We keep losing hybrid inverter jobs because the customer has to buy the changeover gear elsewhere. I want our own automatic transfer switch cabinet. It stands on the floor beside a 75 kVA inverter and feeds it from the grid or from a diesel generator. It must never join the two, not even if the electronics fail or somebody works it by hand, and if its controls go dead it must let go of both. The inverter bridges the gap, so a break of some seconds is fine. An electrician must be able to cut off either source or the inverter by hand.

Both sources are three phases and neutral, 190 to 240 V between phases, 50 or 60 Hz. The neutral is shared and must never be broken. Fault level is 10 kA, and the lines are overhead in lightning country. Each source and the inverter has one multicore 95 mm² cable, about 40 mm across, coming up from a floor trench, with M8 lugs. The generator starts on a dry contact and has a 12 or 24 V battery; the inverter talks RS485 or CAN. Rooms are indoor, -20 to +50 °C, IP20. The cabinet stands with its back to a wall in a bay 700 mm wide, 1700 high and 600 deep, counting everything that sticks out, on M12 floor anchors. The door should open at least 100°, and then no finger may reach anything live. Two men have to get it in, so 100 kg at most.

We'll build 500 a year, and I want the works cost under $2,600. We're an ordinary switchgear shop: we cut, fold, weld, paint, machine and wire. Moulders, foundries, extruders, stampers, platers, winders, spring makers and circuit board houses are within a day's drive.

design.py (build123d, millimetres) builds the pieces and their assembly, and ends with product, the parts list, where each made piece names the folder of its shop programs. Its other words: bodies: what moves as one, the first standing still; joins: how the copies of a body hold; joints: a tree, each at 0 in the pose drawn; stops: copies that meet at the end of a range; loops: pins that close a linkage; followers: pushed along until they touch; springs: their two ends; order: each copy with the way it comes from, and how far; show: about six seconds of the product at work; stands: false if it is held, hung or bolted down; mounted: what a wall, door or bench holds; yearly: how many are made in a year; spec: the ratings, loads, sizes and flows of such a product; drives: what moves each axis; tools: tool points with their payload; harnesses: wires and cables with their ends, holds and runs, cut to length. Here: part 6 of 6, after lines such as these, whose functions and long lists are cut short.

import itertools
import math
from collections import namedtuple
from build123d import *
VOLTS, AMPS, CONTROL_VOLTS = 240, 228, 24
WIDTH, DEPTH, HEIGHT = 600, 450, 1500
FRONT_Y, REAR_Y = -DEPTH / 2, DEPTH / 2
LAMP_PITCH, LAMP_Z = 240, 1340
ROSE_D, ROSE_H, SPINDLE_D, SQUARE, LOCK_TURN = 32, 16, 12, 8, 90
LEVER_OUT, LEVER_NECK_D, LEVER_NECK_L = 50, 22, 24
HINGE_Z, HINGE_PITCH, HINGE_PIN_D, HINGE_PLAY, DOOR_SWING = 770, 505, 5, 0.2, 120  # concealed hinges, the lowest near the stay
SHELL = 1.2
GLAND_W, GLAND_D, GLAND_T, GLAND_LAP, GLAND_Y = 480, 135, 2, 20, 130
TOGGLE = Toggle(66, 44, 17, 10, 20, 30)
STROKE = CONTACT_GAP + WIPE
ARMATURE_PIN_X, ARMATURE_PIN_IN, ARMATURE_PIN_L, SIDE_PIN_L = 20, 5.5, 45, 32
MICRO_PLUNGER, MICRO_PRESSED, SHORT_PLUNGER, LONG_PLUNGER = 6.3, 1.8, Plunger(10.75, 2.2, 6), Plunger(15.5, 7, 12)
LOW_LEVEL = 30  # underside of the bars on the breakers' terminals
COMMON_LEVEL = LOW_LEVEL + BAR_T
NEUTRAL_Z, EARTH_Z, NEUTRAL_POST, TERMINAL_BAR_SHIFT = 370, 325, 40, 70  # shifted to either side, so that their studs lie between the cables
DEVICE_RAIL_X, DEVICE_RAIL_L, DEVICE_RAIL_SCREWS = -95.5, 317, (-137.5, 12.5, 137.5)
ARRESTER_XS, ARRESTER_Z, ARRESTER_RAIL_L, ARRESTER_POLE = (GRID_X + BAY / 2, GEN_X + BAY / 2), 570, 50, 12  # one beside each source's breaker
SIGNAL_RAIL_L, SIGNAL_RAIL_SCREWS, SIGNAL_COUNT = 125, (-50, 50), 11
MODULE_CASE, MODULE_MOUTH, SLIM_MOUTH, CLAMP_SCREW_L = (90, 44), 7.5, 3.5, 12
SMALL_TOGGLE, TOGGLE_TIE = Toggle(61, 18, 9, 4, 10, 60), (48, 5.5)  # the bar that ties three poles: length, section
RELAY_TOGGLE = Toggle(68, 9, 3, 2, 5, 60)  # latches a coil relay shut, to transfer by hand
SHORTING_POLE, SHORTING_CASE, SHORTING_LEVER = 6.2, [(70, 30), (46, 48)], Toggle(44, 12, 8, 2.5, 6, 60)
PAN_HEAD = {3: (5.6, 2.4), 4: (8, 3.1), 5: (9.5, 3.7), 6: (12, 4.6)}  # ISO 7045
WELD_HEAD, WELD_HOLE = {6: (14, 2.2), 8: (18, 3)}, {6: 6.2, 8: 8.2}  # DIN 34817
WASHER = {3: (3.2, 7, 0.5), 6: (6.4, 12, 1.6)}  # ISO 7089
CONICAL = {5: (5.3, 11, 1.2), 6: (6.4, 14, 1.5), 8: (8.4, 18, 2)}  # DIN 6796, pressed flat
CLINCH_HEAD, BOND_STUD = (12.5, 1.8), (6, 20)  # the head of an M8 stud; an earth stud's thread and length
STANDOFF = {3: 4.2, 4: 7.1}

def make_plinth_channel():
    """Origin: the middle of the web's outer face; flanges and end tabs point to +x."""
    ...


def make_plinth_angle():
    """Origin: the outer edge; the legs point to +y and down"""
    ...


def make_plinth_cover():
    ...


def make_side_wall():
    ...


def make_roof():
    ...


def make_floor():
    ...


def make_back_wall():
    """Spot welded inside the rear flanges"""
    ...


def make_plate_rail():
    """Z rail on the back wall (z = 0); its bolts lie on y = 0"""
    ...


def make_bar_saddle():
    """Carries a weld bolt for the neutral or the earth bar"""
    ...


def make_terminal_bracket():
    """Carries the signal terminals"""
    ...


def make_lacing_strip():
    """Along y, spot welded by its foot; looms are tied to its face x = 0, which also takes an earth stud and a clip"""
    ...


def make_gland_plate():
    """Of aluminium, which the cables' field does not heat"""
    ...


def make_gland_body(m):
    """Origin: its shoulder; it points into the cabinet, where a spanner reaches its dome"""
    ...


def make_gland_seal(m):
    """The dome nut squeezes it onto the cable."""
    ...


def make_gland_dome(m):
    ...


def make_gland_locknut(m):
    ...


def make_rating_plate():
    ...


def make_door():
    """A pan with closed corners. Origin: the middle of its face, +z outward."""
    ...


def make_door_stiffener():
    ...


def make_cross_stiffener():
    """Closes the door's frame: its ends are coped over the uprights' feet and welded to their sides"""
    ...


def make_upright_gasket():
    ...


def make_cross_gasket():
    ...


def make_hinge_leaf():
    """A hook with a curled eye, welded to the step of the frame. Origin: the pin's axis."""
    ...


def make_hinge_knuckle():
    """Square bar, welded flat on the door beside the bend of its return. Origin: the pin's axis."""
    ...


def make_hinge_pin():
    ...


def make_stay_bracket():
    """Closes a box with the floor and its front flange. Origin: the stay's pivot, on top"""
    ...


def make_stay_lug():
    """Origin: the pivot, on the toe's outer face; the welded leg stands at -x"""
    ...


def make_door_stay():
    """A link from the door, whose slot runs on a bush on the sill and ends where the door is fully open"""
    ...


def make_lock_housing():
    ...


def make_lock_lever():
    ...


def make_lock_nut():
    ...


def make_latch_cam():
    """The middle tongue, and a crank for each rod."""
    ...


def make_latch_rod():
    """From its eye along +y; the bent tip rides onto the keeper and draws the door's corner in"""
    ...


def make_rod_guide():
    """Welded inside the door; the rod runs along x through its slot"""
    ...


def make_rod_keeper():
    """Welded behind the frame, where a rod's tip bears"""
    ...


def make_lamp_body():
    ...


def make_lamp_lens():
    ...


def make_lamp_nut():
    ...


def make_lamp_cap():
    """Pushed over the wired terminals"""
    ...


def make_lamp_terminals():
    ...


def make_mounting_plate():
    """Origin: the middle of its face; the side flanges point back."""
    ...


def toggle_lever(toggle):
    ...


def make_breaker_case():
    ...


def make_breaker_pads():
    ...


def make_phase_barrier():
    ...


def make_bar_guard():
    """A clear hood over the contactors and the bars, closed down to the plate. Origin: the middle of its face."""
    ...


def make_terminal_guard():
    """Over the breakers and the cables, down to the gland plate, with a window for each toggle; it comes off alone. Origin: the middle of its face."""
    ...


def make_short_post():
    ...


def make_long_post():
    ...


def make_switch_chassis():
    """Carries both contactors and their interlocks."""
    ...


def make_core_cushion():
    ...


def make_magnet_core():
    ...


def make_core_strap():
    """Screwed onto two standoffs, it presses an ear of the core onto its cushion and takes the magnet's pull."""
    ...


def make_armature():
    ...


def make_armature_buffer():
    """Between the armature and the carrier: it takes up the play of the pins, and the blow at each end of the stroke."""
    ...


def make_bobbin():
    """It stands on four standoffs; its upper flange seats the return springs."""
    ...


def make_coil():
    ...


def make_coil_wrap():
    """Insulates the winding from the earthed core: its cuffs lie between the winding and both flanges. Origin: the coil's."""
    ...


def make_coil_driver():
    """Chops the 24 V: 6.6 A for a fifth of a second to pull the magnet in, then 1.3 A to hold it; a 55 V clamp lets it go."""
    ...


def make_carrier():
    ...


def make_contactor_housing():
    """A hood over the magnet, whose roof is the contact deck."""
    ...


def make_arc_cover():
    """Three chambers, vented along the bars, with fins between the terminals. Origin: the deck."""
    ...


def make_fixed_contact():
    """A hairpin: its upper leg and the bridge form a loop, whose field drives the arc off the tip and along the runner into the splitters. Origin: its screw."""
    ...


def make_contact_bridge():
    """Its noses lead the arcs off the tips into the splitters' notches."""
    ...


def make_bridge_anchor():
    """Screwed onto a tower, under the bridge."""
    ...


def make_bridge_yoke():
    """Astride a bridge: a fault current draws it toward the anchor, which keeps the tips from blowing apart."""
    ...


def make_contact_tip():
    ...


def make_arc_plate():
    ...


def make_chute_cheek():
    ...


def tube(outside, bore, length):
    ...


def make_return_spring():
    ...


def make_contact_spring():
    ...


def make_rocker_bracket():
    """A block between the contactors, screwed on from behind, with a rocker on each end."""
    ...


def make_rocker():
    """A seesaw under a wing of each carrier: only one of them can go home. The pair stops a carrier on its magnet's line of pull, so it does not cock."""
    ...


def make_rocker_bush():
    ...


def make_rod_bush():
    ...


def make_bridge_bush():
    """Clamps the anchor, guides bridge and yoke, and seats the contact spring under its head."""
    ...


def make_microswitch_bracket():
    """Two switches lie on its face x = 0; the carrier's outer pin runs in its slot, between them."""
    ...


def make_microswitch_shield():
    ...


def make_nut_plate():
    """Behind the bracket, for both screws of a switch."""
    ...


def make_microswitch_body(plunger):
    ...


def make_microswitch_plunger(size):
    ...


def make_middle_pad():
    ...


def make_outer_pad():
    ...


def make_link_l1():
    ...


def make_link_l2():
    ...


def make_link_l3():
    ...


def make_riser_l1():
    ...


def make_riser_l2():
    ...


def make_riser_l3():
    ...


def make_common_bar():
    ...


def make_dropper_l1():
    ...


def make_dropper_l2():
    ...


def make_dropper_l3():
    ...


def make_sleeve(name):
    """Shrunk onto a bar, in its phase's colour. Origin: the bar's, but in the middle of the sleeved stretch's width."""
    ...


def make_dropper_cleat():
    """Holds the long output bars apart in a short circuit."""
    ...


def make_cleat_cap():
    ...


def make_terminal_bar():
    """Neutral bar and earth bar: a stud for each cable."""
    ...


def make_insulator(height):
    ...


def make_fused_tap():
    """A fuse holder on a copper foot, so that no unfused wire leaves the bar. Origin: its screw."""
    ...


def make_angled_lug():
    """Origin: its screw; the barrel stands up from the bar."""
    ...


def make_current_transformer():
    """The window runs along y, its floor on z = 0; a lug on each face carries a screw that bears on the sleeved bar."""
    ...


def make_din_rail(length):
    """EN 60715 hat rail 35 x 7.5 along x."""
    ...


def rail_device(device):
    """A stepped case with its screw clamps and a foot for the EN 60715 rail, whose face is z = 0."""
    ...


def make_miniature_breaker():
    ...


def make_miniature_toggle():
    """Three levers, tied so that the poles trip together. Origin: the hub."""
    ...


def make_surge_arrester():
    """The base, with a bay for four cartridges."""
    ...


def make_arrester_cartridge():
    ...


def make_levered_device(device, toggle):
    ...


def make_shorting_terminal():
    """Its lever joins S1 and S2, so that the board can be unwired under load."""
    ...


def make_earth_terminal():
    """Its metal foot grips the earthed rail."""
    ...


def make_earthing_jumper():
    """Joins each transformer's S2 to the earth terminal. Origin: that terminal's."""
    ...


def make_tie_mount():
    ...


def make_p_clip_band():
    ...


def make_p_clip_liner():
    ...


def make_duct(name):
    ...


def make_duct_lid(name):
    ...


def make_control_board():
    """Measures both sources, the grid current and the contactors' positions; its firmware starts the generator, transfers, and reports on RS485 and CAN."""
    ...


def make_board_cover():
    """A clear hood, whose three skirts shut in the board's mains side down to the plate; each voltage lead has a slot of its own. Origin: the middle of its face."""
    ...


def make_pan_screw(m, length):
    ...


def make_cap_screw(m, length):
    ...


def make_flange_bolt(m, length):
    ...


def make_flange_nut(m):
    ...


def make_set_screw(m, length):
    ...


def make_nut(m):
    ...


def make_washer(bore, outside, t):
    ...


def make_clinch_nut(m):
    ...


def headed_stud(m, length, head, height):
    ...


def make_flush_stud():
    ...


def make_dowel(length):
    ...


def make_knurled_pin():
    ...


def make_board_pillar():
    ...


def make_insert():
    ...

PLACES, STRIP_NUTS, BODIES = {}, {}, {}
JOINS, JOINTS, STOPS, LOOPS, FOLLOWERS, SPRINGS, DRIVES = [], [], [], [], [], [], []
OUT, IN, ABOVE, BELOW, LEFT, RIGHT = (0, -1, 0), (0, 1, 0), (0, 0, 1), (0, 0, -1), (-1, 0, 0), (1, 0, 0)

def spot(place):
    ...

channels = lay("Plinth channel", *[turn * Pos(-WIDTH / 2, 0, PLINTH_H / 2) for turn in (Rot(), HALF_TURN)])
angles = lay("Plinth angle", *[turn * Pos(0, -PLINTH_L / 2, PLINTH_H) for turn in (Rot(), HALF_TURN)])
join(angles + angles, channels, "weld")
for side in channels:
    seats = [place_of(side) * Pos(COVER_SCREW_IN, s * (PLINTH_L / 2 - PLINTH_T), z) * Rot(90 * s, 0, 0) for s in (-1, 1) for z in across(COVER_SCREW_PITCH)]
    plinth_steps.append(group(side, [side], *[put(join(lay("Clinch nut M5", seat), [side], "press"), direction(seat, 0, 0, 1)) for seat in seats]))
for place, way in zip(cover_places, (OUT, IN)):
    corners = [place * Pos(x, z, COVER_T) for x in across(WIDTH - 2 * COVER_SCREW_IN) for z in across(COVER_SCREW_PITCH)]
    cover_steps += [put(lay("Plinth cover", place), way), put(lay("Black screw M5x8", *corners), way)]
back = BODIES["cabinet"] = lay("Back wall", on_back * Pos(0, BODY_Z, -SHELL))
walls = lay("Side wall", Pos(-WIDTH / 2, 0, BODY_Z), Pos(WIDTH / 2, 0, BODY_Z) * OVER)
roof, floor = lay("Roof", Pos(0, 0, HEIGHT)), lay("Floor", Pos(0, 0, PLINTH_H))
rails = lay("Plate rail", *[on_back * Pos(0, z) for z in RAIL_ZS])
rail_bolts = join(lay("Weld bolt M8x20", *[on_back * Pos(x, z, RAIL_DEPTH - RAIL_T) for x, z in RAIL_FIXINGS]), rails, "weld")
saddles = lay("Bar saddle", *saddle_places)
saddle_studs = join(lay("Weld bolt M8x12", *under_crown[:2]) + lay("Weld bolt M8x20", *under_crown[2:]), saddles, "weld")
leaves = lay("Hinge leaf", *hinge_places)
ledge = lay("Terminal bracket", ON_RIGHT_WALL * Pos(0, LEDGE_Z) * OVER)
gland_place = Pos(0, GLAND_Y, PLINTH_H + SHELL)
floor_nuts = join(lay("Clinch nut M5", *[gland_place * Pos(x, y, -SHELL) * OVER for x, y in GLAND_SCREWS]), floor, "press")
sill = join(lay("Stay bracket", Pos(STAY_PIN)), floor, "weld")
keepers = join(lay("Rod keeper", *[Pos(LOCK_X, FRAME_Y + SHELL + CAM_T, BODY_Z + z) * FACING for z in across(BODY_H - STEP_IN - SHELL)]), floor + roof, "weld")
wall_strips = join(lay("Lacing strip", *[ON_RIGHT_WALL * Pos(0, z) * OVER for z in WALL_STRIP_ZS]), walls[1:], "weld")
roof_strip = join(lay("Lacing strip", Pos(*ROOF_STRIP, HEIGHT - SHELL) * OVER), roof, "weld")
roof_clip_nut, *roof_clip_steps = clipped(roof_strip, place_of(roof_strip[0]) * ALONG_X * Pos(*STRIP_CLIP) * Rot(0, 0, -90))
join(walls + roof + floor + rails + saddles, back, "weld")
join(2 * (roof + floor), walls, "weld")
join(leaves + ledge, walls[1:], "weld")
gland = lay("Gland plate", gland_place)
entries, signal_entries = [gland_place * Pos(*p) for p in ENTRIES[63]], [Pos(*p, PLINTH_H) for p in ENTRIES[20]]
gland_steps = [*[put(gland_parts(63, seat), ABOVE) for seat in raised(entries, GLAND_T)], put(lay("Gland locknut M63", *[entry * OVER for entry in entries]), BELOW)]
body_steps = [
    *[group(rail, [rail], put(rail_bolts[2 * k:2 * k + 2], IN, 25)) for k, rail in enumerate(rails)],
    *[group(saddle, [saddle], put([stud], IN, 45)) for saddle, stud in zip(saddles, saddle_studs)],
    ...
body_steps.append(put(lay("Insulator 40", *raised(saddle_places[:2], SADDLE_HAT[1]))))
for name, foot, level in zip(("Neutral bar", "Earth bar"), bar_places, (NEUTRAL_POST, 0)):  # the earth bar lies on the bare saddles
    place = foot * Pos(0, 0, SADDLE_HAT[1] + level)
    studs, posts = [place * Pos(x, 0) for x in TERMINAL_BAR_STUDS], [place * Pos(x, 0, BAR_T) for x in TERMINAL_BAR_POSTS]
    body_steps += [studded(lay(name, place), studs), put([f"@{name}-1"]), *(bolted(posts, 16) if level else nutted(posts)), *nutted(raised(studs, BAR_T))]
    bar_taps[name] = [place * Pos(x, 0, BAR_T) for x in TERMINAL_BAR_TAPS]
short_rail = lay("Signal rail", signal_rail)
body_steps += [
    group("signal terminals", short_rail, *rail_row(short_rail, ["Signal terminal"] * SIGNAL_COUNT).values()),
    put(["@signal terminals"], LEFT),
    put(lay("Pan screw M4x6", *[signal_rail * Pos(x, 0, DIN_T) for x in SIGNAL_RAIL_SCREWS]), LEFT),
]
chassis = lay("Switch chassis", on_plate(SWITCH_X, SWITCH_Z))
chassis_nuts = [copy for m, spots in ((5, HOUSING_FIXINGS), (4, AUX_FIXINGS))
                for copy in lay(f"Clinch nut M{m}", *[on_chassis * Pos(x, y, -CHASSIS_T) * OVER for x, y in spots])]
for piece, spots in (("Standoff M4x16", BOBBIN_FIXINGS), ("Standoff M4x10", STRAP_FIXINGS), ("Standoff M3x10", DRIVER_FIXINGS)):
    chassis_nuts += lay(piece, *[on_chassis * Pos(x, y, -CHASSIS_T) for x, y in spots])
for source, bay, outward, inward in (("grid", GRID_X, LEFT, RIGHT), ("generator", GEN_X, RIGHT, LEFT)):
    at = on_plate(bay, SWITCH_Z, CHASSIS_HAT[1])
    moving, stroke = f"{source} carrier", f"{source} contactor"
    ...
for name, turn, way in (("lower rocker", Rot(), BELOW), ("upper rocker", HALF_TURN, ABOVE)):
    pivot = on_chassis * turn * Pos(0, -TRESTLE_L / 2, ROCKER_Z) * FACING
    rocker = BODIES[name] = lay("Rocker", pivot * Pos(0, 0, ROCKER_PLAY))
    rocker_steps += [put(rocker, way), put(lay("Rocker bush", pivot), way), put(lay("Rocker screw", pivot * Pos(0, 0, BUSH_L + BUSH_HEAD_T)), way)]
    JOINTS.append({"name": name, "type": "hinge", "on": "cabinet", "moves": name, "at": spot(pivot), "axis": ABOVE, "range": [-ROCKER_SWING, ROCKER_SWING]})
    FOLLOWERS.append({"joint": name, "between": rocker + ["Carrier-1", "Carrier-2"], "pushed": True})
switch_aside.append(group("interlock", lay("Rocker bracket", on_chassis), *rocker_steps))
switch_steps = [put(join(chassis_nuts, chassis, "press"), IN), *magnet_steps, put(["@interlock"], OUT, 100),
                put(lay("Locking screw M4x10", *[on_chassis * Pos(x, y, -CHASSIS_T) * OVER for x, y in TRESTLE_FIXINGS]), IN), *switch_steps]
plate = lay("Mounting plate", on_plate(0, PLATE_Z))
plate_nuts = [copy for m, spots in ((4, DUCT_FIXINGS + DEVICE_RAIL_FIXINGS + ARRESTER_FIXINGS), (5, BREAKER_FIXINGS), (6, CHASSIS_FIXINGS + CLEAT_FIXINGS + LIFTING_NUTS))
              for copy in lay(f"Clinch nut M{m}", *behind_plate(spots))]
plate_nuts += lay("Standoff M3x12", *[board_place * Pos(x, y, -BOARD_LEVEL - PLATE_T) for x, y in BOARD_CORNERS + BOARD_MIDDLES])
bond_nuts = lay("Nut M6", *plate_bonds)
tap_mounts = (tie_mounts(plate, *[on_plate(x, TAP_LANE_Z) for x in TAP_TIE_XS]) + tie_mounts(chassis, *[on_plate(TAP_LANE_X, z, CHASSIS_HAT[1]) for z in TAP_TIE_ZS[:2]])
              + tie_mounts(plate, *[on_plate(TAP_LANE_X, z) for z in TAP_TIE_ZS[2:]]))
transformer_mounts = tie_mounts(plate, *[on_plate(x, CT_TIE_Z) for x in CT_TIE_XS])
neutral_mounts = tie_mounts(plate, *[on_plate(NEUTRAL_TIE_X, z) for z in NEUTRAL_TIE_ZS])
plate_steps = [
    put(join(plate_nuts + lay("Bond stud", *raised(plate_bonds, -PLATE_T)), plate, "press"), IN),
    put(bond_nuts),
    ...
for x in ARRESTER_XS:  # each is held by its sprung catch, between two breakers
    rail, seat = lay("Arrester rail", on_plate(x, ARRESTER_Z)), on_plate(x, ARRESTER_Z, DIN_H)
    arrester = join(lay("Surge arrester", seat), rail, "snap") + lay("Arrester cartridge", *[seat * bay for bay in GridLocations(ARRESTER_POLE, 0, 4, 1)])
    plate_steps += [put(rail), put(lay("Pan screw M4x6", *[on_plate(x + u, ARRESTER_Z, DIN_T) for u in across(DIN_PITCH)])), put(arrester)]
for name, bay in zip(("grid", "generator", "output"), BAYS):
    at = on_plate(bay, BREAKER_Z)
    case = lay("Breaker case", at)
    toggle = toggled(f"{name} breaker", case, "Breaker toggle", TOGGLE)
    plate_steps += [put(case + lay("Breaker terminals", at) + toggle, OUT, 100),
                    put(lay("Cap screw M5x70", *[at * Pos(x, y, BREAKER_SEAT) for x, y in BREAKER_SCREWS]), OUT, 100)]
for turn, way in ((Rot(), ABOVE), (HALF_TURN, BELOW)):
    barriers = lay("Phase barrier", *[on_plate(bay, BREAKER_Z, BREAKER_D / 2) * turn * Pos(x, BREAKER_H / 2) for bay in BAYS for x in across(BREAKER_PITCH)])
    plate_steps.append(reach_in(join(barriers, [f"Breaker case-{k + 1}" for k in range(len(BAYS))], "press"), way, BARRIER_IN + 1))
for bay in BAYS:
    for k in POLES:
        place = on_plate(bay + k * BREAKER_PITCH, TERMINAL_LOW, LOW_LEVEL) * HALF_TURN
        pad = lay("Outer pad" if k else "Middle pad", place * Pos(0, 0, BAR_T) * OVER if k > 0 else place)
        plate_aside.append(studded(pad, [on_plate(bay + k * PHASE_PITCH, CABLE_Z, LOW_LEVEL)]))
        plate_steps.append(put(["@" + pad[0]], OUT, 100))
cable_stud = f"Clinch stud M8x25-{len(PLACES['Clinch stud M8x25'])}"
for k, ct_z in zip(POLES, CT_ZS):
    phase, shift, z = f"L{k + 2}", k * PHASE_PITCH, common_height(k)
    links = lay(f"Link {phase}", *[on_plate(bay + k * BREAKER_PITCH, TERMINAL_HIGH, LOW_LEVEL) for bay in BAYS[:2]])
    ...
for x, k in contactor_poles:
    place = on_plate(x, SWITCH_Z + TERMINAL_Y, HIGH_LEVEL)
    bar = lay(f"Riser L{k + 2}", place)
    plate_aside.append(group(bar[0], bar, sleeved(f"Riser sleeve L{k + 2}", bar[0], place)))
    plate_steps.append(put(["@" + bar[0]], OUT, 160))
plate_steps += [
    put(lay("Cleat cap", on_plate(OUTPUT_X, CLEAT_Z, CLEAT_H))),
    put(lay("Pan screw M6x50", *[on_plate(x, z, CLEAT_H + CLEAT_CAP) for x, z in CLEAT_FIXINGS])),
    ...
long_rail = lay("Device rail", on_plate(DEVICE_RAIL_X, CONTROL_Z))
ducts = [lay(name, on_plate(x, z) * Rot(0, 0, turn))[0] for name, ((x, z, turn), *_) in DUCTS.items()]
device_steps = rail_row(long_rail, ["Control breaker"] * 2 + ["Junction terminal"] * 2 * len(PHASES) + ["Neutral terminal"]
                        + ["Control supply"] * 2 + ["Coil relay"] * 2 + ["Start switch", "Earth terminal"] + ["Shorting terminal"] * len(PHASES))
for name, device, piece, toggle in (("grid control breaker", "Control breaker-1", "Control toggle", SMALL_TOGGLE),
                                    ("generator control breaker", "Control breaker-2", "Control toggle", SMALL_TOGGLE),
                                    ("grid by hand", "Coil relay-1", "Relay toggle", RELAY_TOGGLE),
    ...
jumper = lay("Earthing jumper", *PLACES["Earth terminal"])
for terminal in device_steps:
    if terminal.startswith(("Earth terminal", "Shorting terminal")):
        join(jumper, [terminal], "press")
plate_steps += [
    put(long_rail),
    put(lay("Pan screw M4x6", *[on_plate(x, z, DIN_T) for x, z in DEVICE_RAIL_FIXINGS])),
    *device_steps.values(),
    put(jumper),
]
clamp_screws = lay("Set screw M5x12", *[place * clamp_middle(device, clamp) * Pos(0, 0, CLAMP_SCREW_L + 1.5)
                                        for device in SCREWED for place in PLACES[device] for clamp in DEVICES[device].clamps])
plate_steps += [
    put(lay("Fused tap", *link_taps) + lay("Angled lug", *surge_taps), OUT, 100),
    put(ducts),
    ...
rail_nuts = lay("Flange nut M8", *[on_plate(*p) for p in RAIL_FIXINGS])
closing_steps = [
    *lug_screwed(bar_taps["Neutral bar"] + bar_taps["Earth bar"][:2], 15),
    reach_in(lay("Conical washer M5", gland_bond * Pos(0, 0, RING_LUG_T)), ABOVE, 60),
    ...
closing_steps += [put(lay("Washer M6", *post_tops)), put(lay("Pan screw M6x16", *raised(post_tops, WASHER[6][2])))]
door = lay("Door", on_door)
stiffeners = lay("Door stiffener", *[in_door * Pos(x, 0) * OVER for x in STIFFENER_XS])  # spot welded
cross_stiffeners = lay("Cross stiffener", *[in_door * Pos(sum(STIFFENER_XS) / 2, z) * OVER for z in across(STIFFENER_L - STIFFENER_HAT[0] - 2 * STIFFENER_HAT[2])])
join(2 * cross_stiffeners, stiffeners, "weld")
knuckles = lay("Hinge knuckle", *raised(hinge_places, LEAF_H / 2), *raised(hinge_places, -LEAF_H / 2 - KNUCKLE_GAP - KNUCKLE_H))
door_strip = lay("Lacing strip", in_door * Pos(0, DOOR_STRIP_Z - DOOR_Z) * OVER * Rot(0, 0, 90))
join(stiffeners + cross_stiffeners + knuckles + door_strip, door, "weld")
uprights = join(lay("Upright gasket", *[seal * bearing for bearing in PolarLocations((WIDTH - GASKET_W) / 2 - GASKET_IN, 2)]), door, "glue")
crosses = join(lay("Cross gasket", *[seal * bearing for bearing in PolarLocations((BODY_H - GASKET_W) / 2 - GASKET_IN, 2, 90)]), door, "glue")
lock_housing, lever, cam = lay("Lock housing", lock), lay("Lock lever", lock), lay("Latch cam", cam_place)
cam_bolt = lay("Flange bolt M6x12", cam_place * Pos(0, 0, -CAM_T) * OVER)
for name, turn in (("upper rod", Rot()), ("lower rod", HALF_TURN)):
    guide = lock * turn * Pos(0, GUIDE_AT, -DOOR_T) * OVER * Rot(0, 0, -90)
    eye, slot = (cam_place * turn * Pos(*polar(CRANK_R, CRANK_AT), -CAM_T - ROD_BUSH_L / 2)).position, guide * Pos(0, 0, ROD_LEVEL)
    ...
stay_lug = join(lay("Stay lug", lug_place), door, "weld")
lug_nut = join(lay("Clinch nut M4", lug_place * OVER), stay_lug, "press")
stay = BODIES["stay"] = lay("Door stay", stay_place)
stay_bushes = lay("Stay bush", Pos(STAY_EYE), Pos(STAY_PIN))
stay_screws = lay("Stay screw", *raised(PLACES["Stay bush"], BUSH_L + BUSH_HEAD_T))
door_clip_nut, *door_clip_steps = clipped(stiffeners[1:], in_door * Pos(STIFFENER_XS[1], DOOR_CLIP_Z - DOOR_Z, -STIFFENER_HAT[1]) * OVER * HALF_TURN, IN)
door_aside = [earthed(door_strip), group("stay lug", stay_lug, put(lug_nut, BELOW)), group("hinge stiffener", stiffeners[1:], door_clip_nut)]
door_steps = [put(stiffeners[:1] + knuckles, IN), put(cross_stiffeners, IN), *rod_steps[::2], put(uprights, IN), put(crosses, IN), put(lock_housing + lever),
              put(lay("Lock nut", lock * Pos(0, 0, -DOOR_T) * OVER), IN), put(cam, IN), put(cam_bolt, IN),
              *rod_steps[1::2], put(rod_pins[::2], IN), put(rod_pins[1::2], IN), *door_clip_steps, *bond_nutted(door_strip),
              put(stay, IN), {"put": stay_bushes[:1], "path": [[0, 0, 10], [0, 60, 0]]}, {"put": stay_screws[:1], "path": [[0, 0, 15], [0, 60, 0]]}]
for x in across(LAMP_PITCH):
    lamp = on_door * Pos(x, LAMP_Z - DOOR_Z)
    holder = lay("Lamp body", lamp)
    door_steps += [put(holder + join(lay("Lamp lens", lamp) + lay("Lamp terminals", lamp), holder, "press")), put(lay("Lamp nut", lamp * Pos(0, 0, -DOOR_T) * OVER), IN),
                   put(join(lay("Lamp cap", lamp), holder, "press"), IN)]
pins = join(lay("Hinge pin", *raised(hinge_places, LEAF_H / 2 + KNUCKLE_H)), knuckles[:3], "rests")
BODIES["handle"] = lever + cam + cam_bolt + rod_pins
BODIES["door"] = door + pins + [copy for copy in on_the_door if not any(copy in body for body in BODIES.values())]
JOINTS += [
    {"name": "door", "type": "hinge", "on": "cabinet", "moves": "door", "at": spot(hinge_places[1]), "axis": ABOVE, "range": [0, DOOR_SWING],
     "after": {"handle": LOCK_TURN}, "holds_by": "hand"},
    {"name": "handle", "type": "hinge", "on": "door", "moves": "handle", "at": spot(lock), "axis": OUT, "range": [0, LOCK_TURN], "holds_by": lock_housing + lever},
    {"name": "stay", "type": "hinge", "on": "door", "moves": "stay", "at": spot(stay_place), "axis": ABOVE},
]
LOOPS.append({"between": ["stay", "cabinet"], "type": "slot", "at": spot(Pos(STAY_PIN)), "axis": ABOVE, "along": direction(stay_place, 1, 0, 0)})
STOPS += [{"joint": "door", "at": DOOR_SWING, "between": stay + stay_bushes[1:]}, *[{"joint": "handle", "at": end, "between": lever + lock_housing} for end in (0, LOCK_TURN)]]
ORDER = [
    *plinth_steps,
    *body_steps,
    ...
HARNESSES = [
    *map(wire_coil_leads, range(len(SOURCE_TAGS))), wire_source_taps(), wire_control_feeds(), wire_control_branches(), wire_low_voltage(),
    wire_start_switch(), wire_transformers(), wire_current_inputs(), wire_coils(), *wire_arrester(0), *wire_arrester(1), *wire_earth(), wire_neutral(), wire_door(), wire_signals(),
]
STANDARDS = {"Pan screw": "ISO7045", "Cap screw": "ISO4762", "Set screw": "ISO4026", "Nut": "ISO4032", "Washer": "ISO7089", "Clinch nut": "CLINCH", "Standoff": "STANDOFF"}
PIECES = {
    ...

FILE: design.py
    **{name: {"bought": name.replace(kind, standard)} for name in PLACES for kind, standard in STANDARDS.items() if name.startswith(kind + " M")},
}

if __name__ == "__main__":

    def copies(name, piece):
        return [place * piece for place in PLACES[name]]

    assembly = Compound(children=[
        *copies("Plinth channel", make_plinth_channel()),  # Plinth channel
        *copies("Plinth angle", make_plinth_angle()),  # Plinth angle
        *copies("Plinth cover", make_plinth_cover()),  # Plinth cover
        *copies("Side wall", make_side_wall()),  # Side wall
        *copies("Roof", make_roof()),  # Roof
        *copies("Floor", make_floor()),  # Floor
        *copies("Back wall", make_back_wall()),  # Back wall
        *copies("Plate rail", make_plate_rail()),  # Plate rail
        *copies("Bar saddle", make_bar_saddle()),  # Bar saddle
        *copies("Terminal bracket", make_terminal_bracket()),  # Terminal bracket
        *copies("Door", make_door()),  # Door
        *copies("Door stiffener", make_door_stiffener()),  # Door stiffener
        *copies("Cross stiffener", make_cross_stiffener()),  # Cross stiffener
        *copies("Hinge leaf", make_hinge_leaf()),  # Hinge leaf
        *copies("Hinge knuckle", make_hinge_knuckle()),  # Hinge knuckle
        *copies("Hinge pin", make_hinge_pin()),  # Hinge pin
        *copies("Stay bracket", make_stay_bracket()),  # Stay bracket
        *copies("Stay lug", make_stay_lug()),  # Stay lug
        *copies("Door stay", make_door_stay()),  # Door stay
        *copies("Stay bush", make_rocker_bush()),  # Stay bush
        *copies("Latch cam", make_latch_cam()),  # Latch cam
        *copies("Latch rod", make_latch_rod()),  # Latch rod
        *copies("Rod bush", make_rod_bush()),  # Rod bush
        *copies("Rod guide", make_rod_guide()),  # Rod guide
        *copies("Rod keeper", make_rod_keeper()),  # Rod keeper
        *copies("Lacing strip", make_lacing_strip()),  # Lacing strip
        *copies("Rocker", make_rocker()),  # Rocker
        *copies("Arc plate", make_arc_plate()),  # Arc plate
        *copies("Gland plate", make_gland_plate()),  # Gland plate
        *copies("Mounting plate", make_mounting_plate()),  # Mounting plate
        *copies("Switch chassis", make_switch_chassis()),  # Switch chassis
        *copies("Rocker bracket", make_rocker_bracket()),  # Rocker bracket
        *copies("Microswitch bracket", make_microswitch_bracket()),  # Microswitch bracket
        *copies("Nut plate", make_nut_plate()),  # Nut plate
        *copies("Microswitch shield", make_microswitch_shield()),  # Microswitch shield
        *copies("Rating plate", make_rating_plate()),  # Rating plate
        *copies("Upright gasket", make_upright_gasket()),  # Upright gasket
        *copies("Cross gasket", make_cross_gasket()),  # Cross gasket
        *copies("Bar guard", make_bar_guard()),  # Bar guard
        *copies("Terminal guard", make_terminal_guard()),  # Terminal guard
        *copies("Board cover", make_board_cover()),  # Board cover
        *copies("Short post", make_short_post()),  # Short post
        *copies("Long post", make_long_post()),  # Long post
        *copies("Phase barrier", make_phase_barrier()),  # Phase barrier
        *copies("Chute cheek", make_chute_cheek()),  # Chute cheek
        *copies("Contactor housing", make_contactor_housing()),  # Contactor housing
        *copies("Arc cover", make_arc_cover()),  # Arc cover
        *copies("Carrier", make_carrier()),  # Carrier
        *copies("Bobbin", make_bobbin()),  # Bobbin
        *copies("Magnet core", make_magnet_core()),  # Magnet core
        *copies("Armature", make_armature()),  # Armature
        *copies("Armature buffer", make_armature_buffer()),  # Armature buffer
        *copies("Coil", make_coil()),  # Coil
        *copies("Coil wrap", make_coil_wrap()),  # Coil wrap
        *copies("Coil driver", make_coil_driver()),  # Coil driver
        *copies("Core cushion", make_core_cushion()),  # Core cushion
        *copies("Core strap", make_core_strap()),  # Core strap
        *copies("Return spring", make_return_spring()),  # Return spring
        *copies("Contact spring", make_contact_spring()),  # Contact spring
        *copies("Rocker bush", make_rocker_bush()),  # Rocker bush
        *copies("Contact tip", make_contact_tip()),  # Contact tip
        *copies("Fixed contact", make_fixed_contact()),  # Fixed contact
        *copies("Contact bridge", make_contact_bridge()),  # Contact bridge
        *copies("Bridge anchor", make_bridge_anchor()),  # Bridge anchor
        *copies("Bridge yoke", make_bridge_yoke()),  # Bridge yoke
        *copies("Bridge bush", make_bridge_bush()),  # Bridge bush
        *copies("Middle pad", make_middle_pad()),  # Middle pad
        *copies("Outer pad", make_outer_pad()),  # Outer pad
        *copies("Common bar", make_common_bar()),  # Common bar
        *copies("Link L1", make_link_l1()),  # Link L1
        *copies("Link L2", make_link_l2()),  # Link L2
        *copies("Link L3", make_link_l3()),  # Link L3
        *copies("Riser L1", make_riser_l1()),  # Riser L1
        *copies("Riser L2", make_riser_l2()),  # Riser L2
        *copies("Riser L3", make_riser_l3()),  # Riser L3
        *copies("Dropper L1", make_dropper_l1()),  # Dropper L1
        *copies("Dropper L2", make_dropper_l2()),  # Dropper L2
        *copies("Dropper L3", make_dropper_l3()),  # Dropper L3
        *copies("Dropper cleat", make_dropper_cleat()),  # Dropper cleat
        *copies("Cleat cap", make_cleat_cap()),  # Cleat cap
        *copies("Neutral bar", make_terminal_bar()),  # Neutral bar
        *copies("Earth bar", make_terminal_bar()),  # Earth bar
        *copies("Control board", make_control_board()),  # Control board
        *copies("Breaker case", make_breaker_case()),  # Breaker case
        *copies("Breaker terminals", make_breaker_pads()),  # Breaker terminals
        *copies("Breaker toggle", toggle_lever(TOGGLE)),  # Breaker toggle
        *copies("Lock housing", make_lock_housing()),  # Lock housing
        *copies("Lock lever", make_lock_lever()),  # Lock lever
        *copies("Lock nut", make_lock_nut()),  # Lock nut
        *copies("Lamp body", make_lamp_body()),  # Lamp body
        *copies("Lamp lens", make_lamp_lens()),  # Lamp lens
        *copies("Lamp nut", make_lamp_nut()),  # Lamp nut
        *copies("Lamp terminals", make_lamp_terminals()),  # Lamp terminals
        *copies("Lamp cap", make_lamp_cap()),  # Lamp cap
        *copies("Microswitch body", make_microswitch_body(SHORT_PLUNGER)),  # Microswitch body
        *copies("Microswitch plunger", make_microswitch_plunger(SHORT_PLUNGER)),  # Microswitch plunger
        *copies("Position switch body", make_microswitch_body(LONG_PLUNGER)),  # Position switch body
        *copies("Position switch plunger", make_microswitch_plunger(LONG_PLUNGER)),  # Position switch plunger
        *copies("Current transformer", make_current_transformer()),  # Current transformer
        *copies("Insulator 30", make_insulator(LOW_LEVEL)),  # Insulator 30
        *copies("Insulator 35", make_insulator(COMMON_LEVEL)),  # Insulator 35
        *copies("Insulator 40", make_insulator(NEUTRAL_POST)),  # Insulator 40
        *copies("Fused tap", make_fused_tap()),  # Fused tap
        *copies("Angled lug", make_angled_lug()),  # Angled lug
        *copies("Control breaker", make_miniature_breaker()),  # Control breaker
        *copies("Control toggle", make_miniature_toggle()),  # Control toggle
        *copies("Start switch", make_levered_device("Start switch", SMALL_TOGGLE)),  # Start switch
        *copies("Start toggle", toggle_lever(SMALL_TOGGLE)),  # Start toggle
        *copies("Surge arrester", make_surge_arrester()),  # Surge arrester
        *copies("Arrester cartridge", make_arrester_cartridge()),  # Arrester cartridge
        *copies("Control supply", rail_device("Control supply")),  # Control supply
        *copies("Coil relay", make_levered_device("Coil relay", RELAY_TOGGLE)),  # Coil relay
        *copies("Relay toggle", toggle_lever(RELAY_TOGGLE)),  # Relay toggle
        *copies("Junction terminal", rail_device("Junction terminal")),  # Junction terminal
        *copies("Neutral terminal", rail_device("Neutral terminal")),  # Neutral terminal
        *copies("Signal terminal", rail_device("Signal terminal")),  # Signal terminal
        *copies("Shorting terminal", make_shorting_terminal()),  # Shorting terminal
        *copies("Shorting lever", toggle_lever(SHORTING_LEVER)),  # Shorting lever
        *copies("Earth terminal", make_earth_terminal()),  # Earth terminal
        *copies("Earthing jumper", make_earthing_jumper()),  # Earthing jumper
        *copies("End stop", rail_device("End stop")),  # End stop
        *copies("Tie mount", make_tie_mount()),  # Tie mount
        *copies("Clip band", make_p_clip_band()),  # Clip band
        *copies("Clip liner", make_p_clip_liner()),  # Clip liner
        *copies("Device rail", make_din_rail(DEVICE_RAIL_L)),  # Device rail
        *copies("Signal rail", make_din_rail(SIGNAL_RAIL_L)),  # Signal rail
        *copies("Arrester rail", make_din_rail(ARRESTER_RAIL_L)),  # Arrester rail
        *copies("Upright duct", make_duct("Upright duct")),  # Upright duct
        *copies("Upright duct lid", make_duct_lid("Upright duct")),  # Upright duct lid
        *copies("Upper duct", make_duct("Upper duct")),  # Upper duct
        *copies("Upper duct lid", make_duct_lid("Upper duct")),  # Upper duct lid
        *copies("Lower duct", make_duct("Lower duct")),  # Lower duct
        *copies("Lower duct lid", make_duct_lid("Lower duct")),  # Lower duct lid
        *copies("Sleeve L1", make_sleeve("Sleeve L1")),  # Sleeve L1
        *copies("Sleeve L2", make_sleeve("Sleeve L2")),  # Sleeve L2
        *copies("Sleeve L3", make_sleeve("Sleeve L3")),  # Sleeve L3
        *copies("Link sleeve L1", make_sleeve("Link sleeve L1")),  # Link sleeve L1
        *copies("Link sleeve L2", make_sleeve("Link sleeve L2")),  # Link sleeve L2
        *copies("Link sleeve L3", make_sleeve("Link sleeve L3")),  # Link sleeve L3
        *copies("Riser sleeve L1", make_sleeve("Riser sleeve L1")),  # Riser sleeve L1
        *copies("Riser sleeve L2", make_sleeve("Riser sleeve L2")),  # Riser sleeve L2
        *copies("Riser sleeve L3", make_sleeve("Riser sleeve L3")),  # Riser sleeve L3
        *copies("Gland body M63", make_gland_body(63)),  # Gland body M63
        *copies("Gland seal M63", make_gland_seal(63)),  # Gland seal M63
        *copies("Gland dome M63", make_gland_dome(63)),  # Gland dome M63
        *copies("Gland locknut M63", make_gland_locknut(63)),  # Gland locknut M63
        *copies("Gland body M20", make_gland_body(20)),  # Gland body M20
        *copies("Gland seal M20", make_gland_seal(20)),  # Gland seal M20
        *copies("Gland dome M20", make_gland_dome(20)),  # Gland dome M20
        *copies("Gland locknut M20", make_gland_locknut(20)),  # Gland locknut M20
        *copies("Flange bolt M6x12", make_flange_bolt(6, 12)),  # Flange bolt M6x12
        *copies("Flange bolt M8x12", make_flange_bolt(8, 12)),  # Flange bolt M8x12
        *copies("Flange bolt M8x16", make_flange_bolt(8, 16)),  # Flange bolt M8x16
        *copies("Bond stud", make_flush_stud()),  # Bond stud
        *copies("Clinch stud M8x25", headed_stud(8, 25, *CLINCH_HEAD)),  # Clinch stud M8x25
        *copies("Weld bolt M6x20", headed_stud(6, 20, *WELD_HEAD[6])),  # Weld bolt M6x20
        *copies("Weld bolt M8x12", headed_stud(8, 12, *WELD_HEAD[8])),  # Weld bolt M8x12
        *copies("Weld bolt M8x20", headed_stud(8, 20, *WELD_HEAD[8])),  # Weld bolt M8x20
        *copies("Flange nut M8", make_flange_nut(8)),  # Flange nut M8
        *copies("Conical washer M5", make_washer(*CONICAL[5])),  # Conical washer M5
        *copies("Conical washer M6", make_washer(*CONICAL[6])),  # Conical washer M6
        *copies("Conical washer M8", make_washer(*CONICAL[8])),  # Conical washer M8
        *copies("Insert M5", make_insert()),  # Insert M5
        *copies("Board pillar", make_board_pillar()),  # Board pillar
        *copies("Armature pin", make_dowel(ARMATURE_PIN_L)),  # Armature pin
        *copies("Carrier pin", make_knurled_pin()),  # Carrier pin
        *copies("Black screw M5x8", make_pan_screw(5, 8)),  # Black screw M5x8
        *copies("Clinch nut M6", make_clinch_nut(6)),  # Clinch nut M6
        *copies("Clinch nut M5", make_clinch_nut(5)),  # Clinch nut M5
        *copies("Nut M8", make_nut(8)),  # Nut M8
        *copies("Pan screw M5x8", make_pan_screw(5, 8)),  # Pan screw M5x8
        *copies("Cap screw M8x16", make_cap_screw(8, 16)),  # Cap screw M8x16
        *copies("Nut M6", make_nut(6)),  # Nut M6
        *copies("Clinch nut M4", make_clinch_nut(4)),  # Clinch nut M4
        *copies("Standoff M4x16", tube(STANDOFF[4], 4, 16)),  # Standoff M4x16
        *copies("Standoff M4x10", tube(STANDOFF[4], 4, 10)),  # Standoff M4x10
        *copies("Locking screw M4x10", make_pan_screw(4, 10)),  # Locking screw M4x10
        *copies("Locking screw M4x12", make_pan_screw(4, 12)),  # Locking screw M4x12
        *copies("Locking screw M5x12", make_pan_screw(5, 12)),  # Locking screw M5x12
        *copies("Locking screw M5x40", make_pan_screw(5, 40)),  # Locking screw M5x40
        *copies("Washer M6", make_washer(*WASHER[6])),  # Washer M6
        *copies("Locking screw M5x65", make_pan_screw(5, 65)),  # Locking screw M5x65
        *copies("Locking screw M3x6", make_pan_screw(3, 6)),  # Locking screw M3x6
        *copies("Locking screw M3x18", make_pan_screw(3, 18)),  # Locking screw M3x18
        *copies("Washer M3", make_washer(*WASHER[3])),  # Washer M3
        *copies("Standoff M3x10", tube(STANDOFF[3], 3, 10)),  # Standoff M3x10
        *copies("Standoff M3x12", tube(STANDOFF[3], 3, 12)),  # Standoff M3x12
        *copies("Stay screw", make_cap_screw(4, 10)),  # Stay screw
        *copies("Rocker screw", make_cap_screw(4, 12)),  # Rocker screw
        *copies("Cap screw M5x8", make_cap_screw(5, 8)),  # Cap screw M5x8
        *copies("Cap screw M5x70", make_cap_screw(5, 70)),  # Cap screw M5x70
        *copies("Nylon screw M4x16", make_set_screw(4, 16)),  # Nylon screw M4x16
        *copies("Set screw M5x12", make_set_screw(5, CLAMP_SCREW_L)),  # Set screw M5x12
        *copies("Cap screw M8x20", make_cap_screw(8, 20)),  # Cap screw M8x20
        *copies("Pan screw M4x6", make_pan_screw(4, 6)),  # Pan screw M4x6
        *copies("Pan screw M3x6", make_pan_screw(3, 6)),  # Pan screw M3x6
        *copies("Pan screw M6x16", make_pan_screw(6, 16)),  # Pan screw M6x16
        *copies("Pan screw M6x50", make_pan_screw(6, 50)),  # Pan screw M6x50
    ])

# Supplies and loads:
#   grid and generator, each 190 to 240 V between phases, 228 A: cable pads, 250 A breaker, links, contactor, risers, common bars,
#   droppers, 250 A output breaker, cable pads; the neutral bar is not switched
#   control, 6 A from each source's links through 10 A fused taps and its control breaker to the junction terminals: the board's voltage inputs;
#   between L1 and L2 its lamp; between L3 and neutral its control supply, which gives 24 V, 3.8 A, and 7 A for 5 s
#   coil drivers: 24 V from their own source's supply; each is called with 20 mA through a coil relay, worked by the board or by hand, and the other contactor's microswitch
#   coils: direct current from each driver, held at 6.6 A to pull in, then at 1.3 A, and run down against 55 V when the call or the supply goes
#   24 V from both control supplies, and 0.16 A from the generator's battery (9 to 36 V, at the signal terminals)
#   through an isolating converter, joined by three diodes on the board: the board, the coil relays and the position switches
#   surge arresters: from each source's links and from the neutral bar, to the mounting plate and the earth bar
#   current transformers through their earthed shorting terminals to the board
#   generator start through the start switch, RS485 and CAN from the board to the signal terminals
product = {
    "name": "Automatic transfer switch cabinet 75 kVA",
    "yearly": 500,
    "pieces": PIECES,
    "bodies": BODIES,
    "joins": JOINS,
    "joints": JOINTS,
    "stops": STOPS,
    "loops": LOOPS,
    "followers": FOLLOWERS,
    "springs": SPRINGS,
    "drives": DRIVES,
    "harnesses": HARNESSES,
    "tools": [],
    "stands": False,
    "mounted": channels,  # anchored to the floor
    "order": ORDER,
    "show": [
        {"move": {"handle": LOCK_TURN}, "seconds": 0.6},
        {"move": {"door": DOOR_SWING}, "seconds": 1.5},
        {"move": {joint["name"]: joint["range"][1] for joint in JOINTS if joint["name"].endswith(("breaker", "switch"))}, "seconds": 0.6},
        {"light": True, "seconds": 0.4},
        {"move": {"grid contactor": STROKE}, "seconds": 1},
        {"move": {"grid contactor": 0}, "seconds": 1},
        {"move": {"generator contactor": STROKE}, "seconds": 1},
    ],
    "spec": {
        "size": [WIDTH, DEPTH + LEVER_OUT + PAN_HEAD[5][1], HEIGHT],
        "grams": 88000,
        "volts": VOLTS, "amps": AMPS, "hz": 60, "cooling": "AN", "ip": "IP20",  # from 190 V, and also 50 Hz
        "ka": 10, "bil_kv": 6, "watts_lost": 200,  # estimates for the main circuit, not type tested
        "mates": [["Door-1", "22 mm hole", [-LAMP_PITCH / 2, FRONT_Y, LAMP_Z], OUT], ["Lamp body-2", "22 mm device"],
                  ["Device rail-1", "DIN rail"], ["Signal rail-1", "DIN rail"], ["Surge arrester-1", "DIN foot"],
                  ["Gland plate-1", "gland hole M63", spot(gland_place * Pos(0, 0, GLAND_T)), ABOVE],
                  ["Floor-1", "gland hole M20", spot(signal_entries[0] * Pos(0, 0, SHELL)), ABOVE],
                  ["Gland body M63-2", "gland M63"], ["Gland body M20-1", "gland M20"], ["Control breaker-1", "DIN foot"],
                  ["Current transformer-1", "CT window 30"], [cable_stud, "stud M8"]],
        "swap": {"pull": OUT, "grip": "Breaker case-1", "live": False, "tools": True,  # it first slides 20 down, from under its links
                 "release": "both guards, its phase barriers, six terminal screws, its three cable pads and four M5 screws"},
    },
}
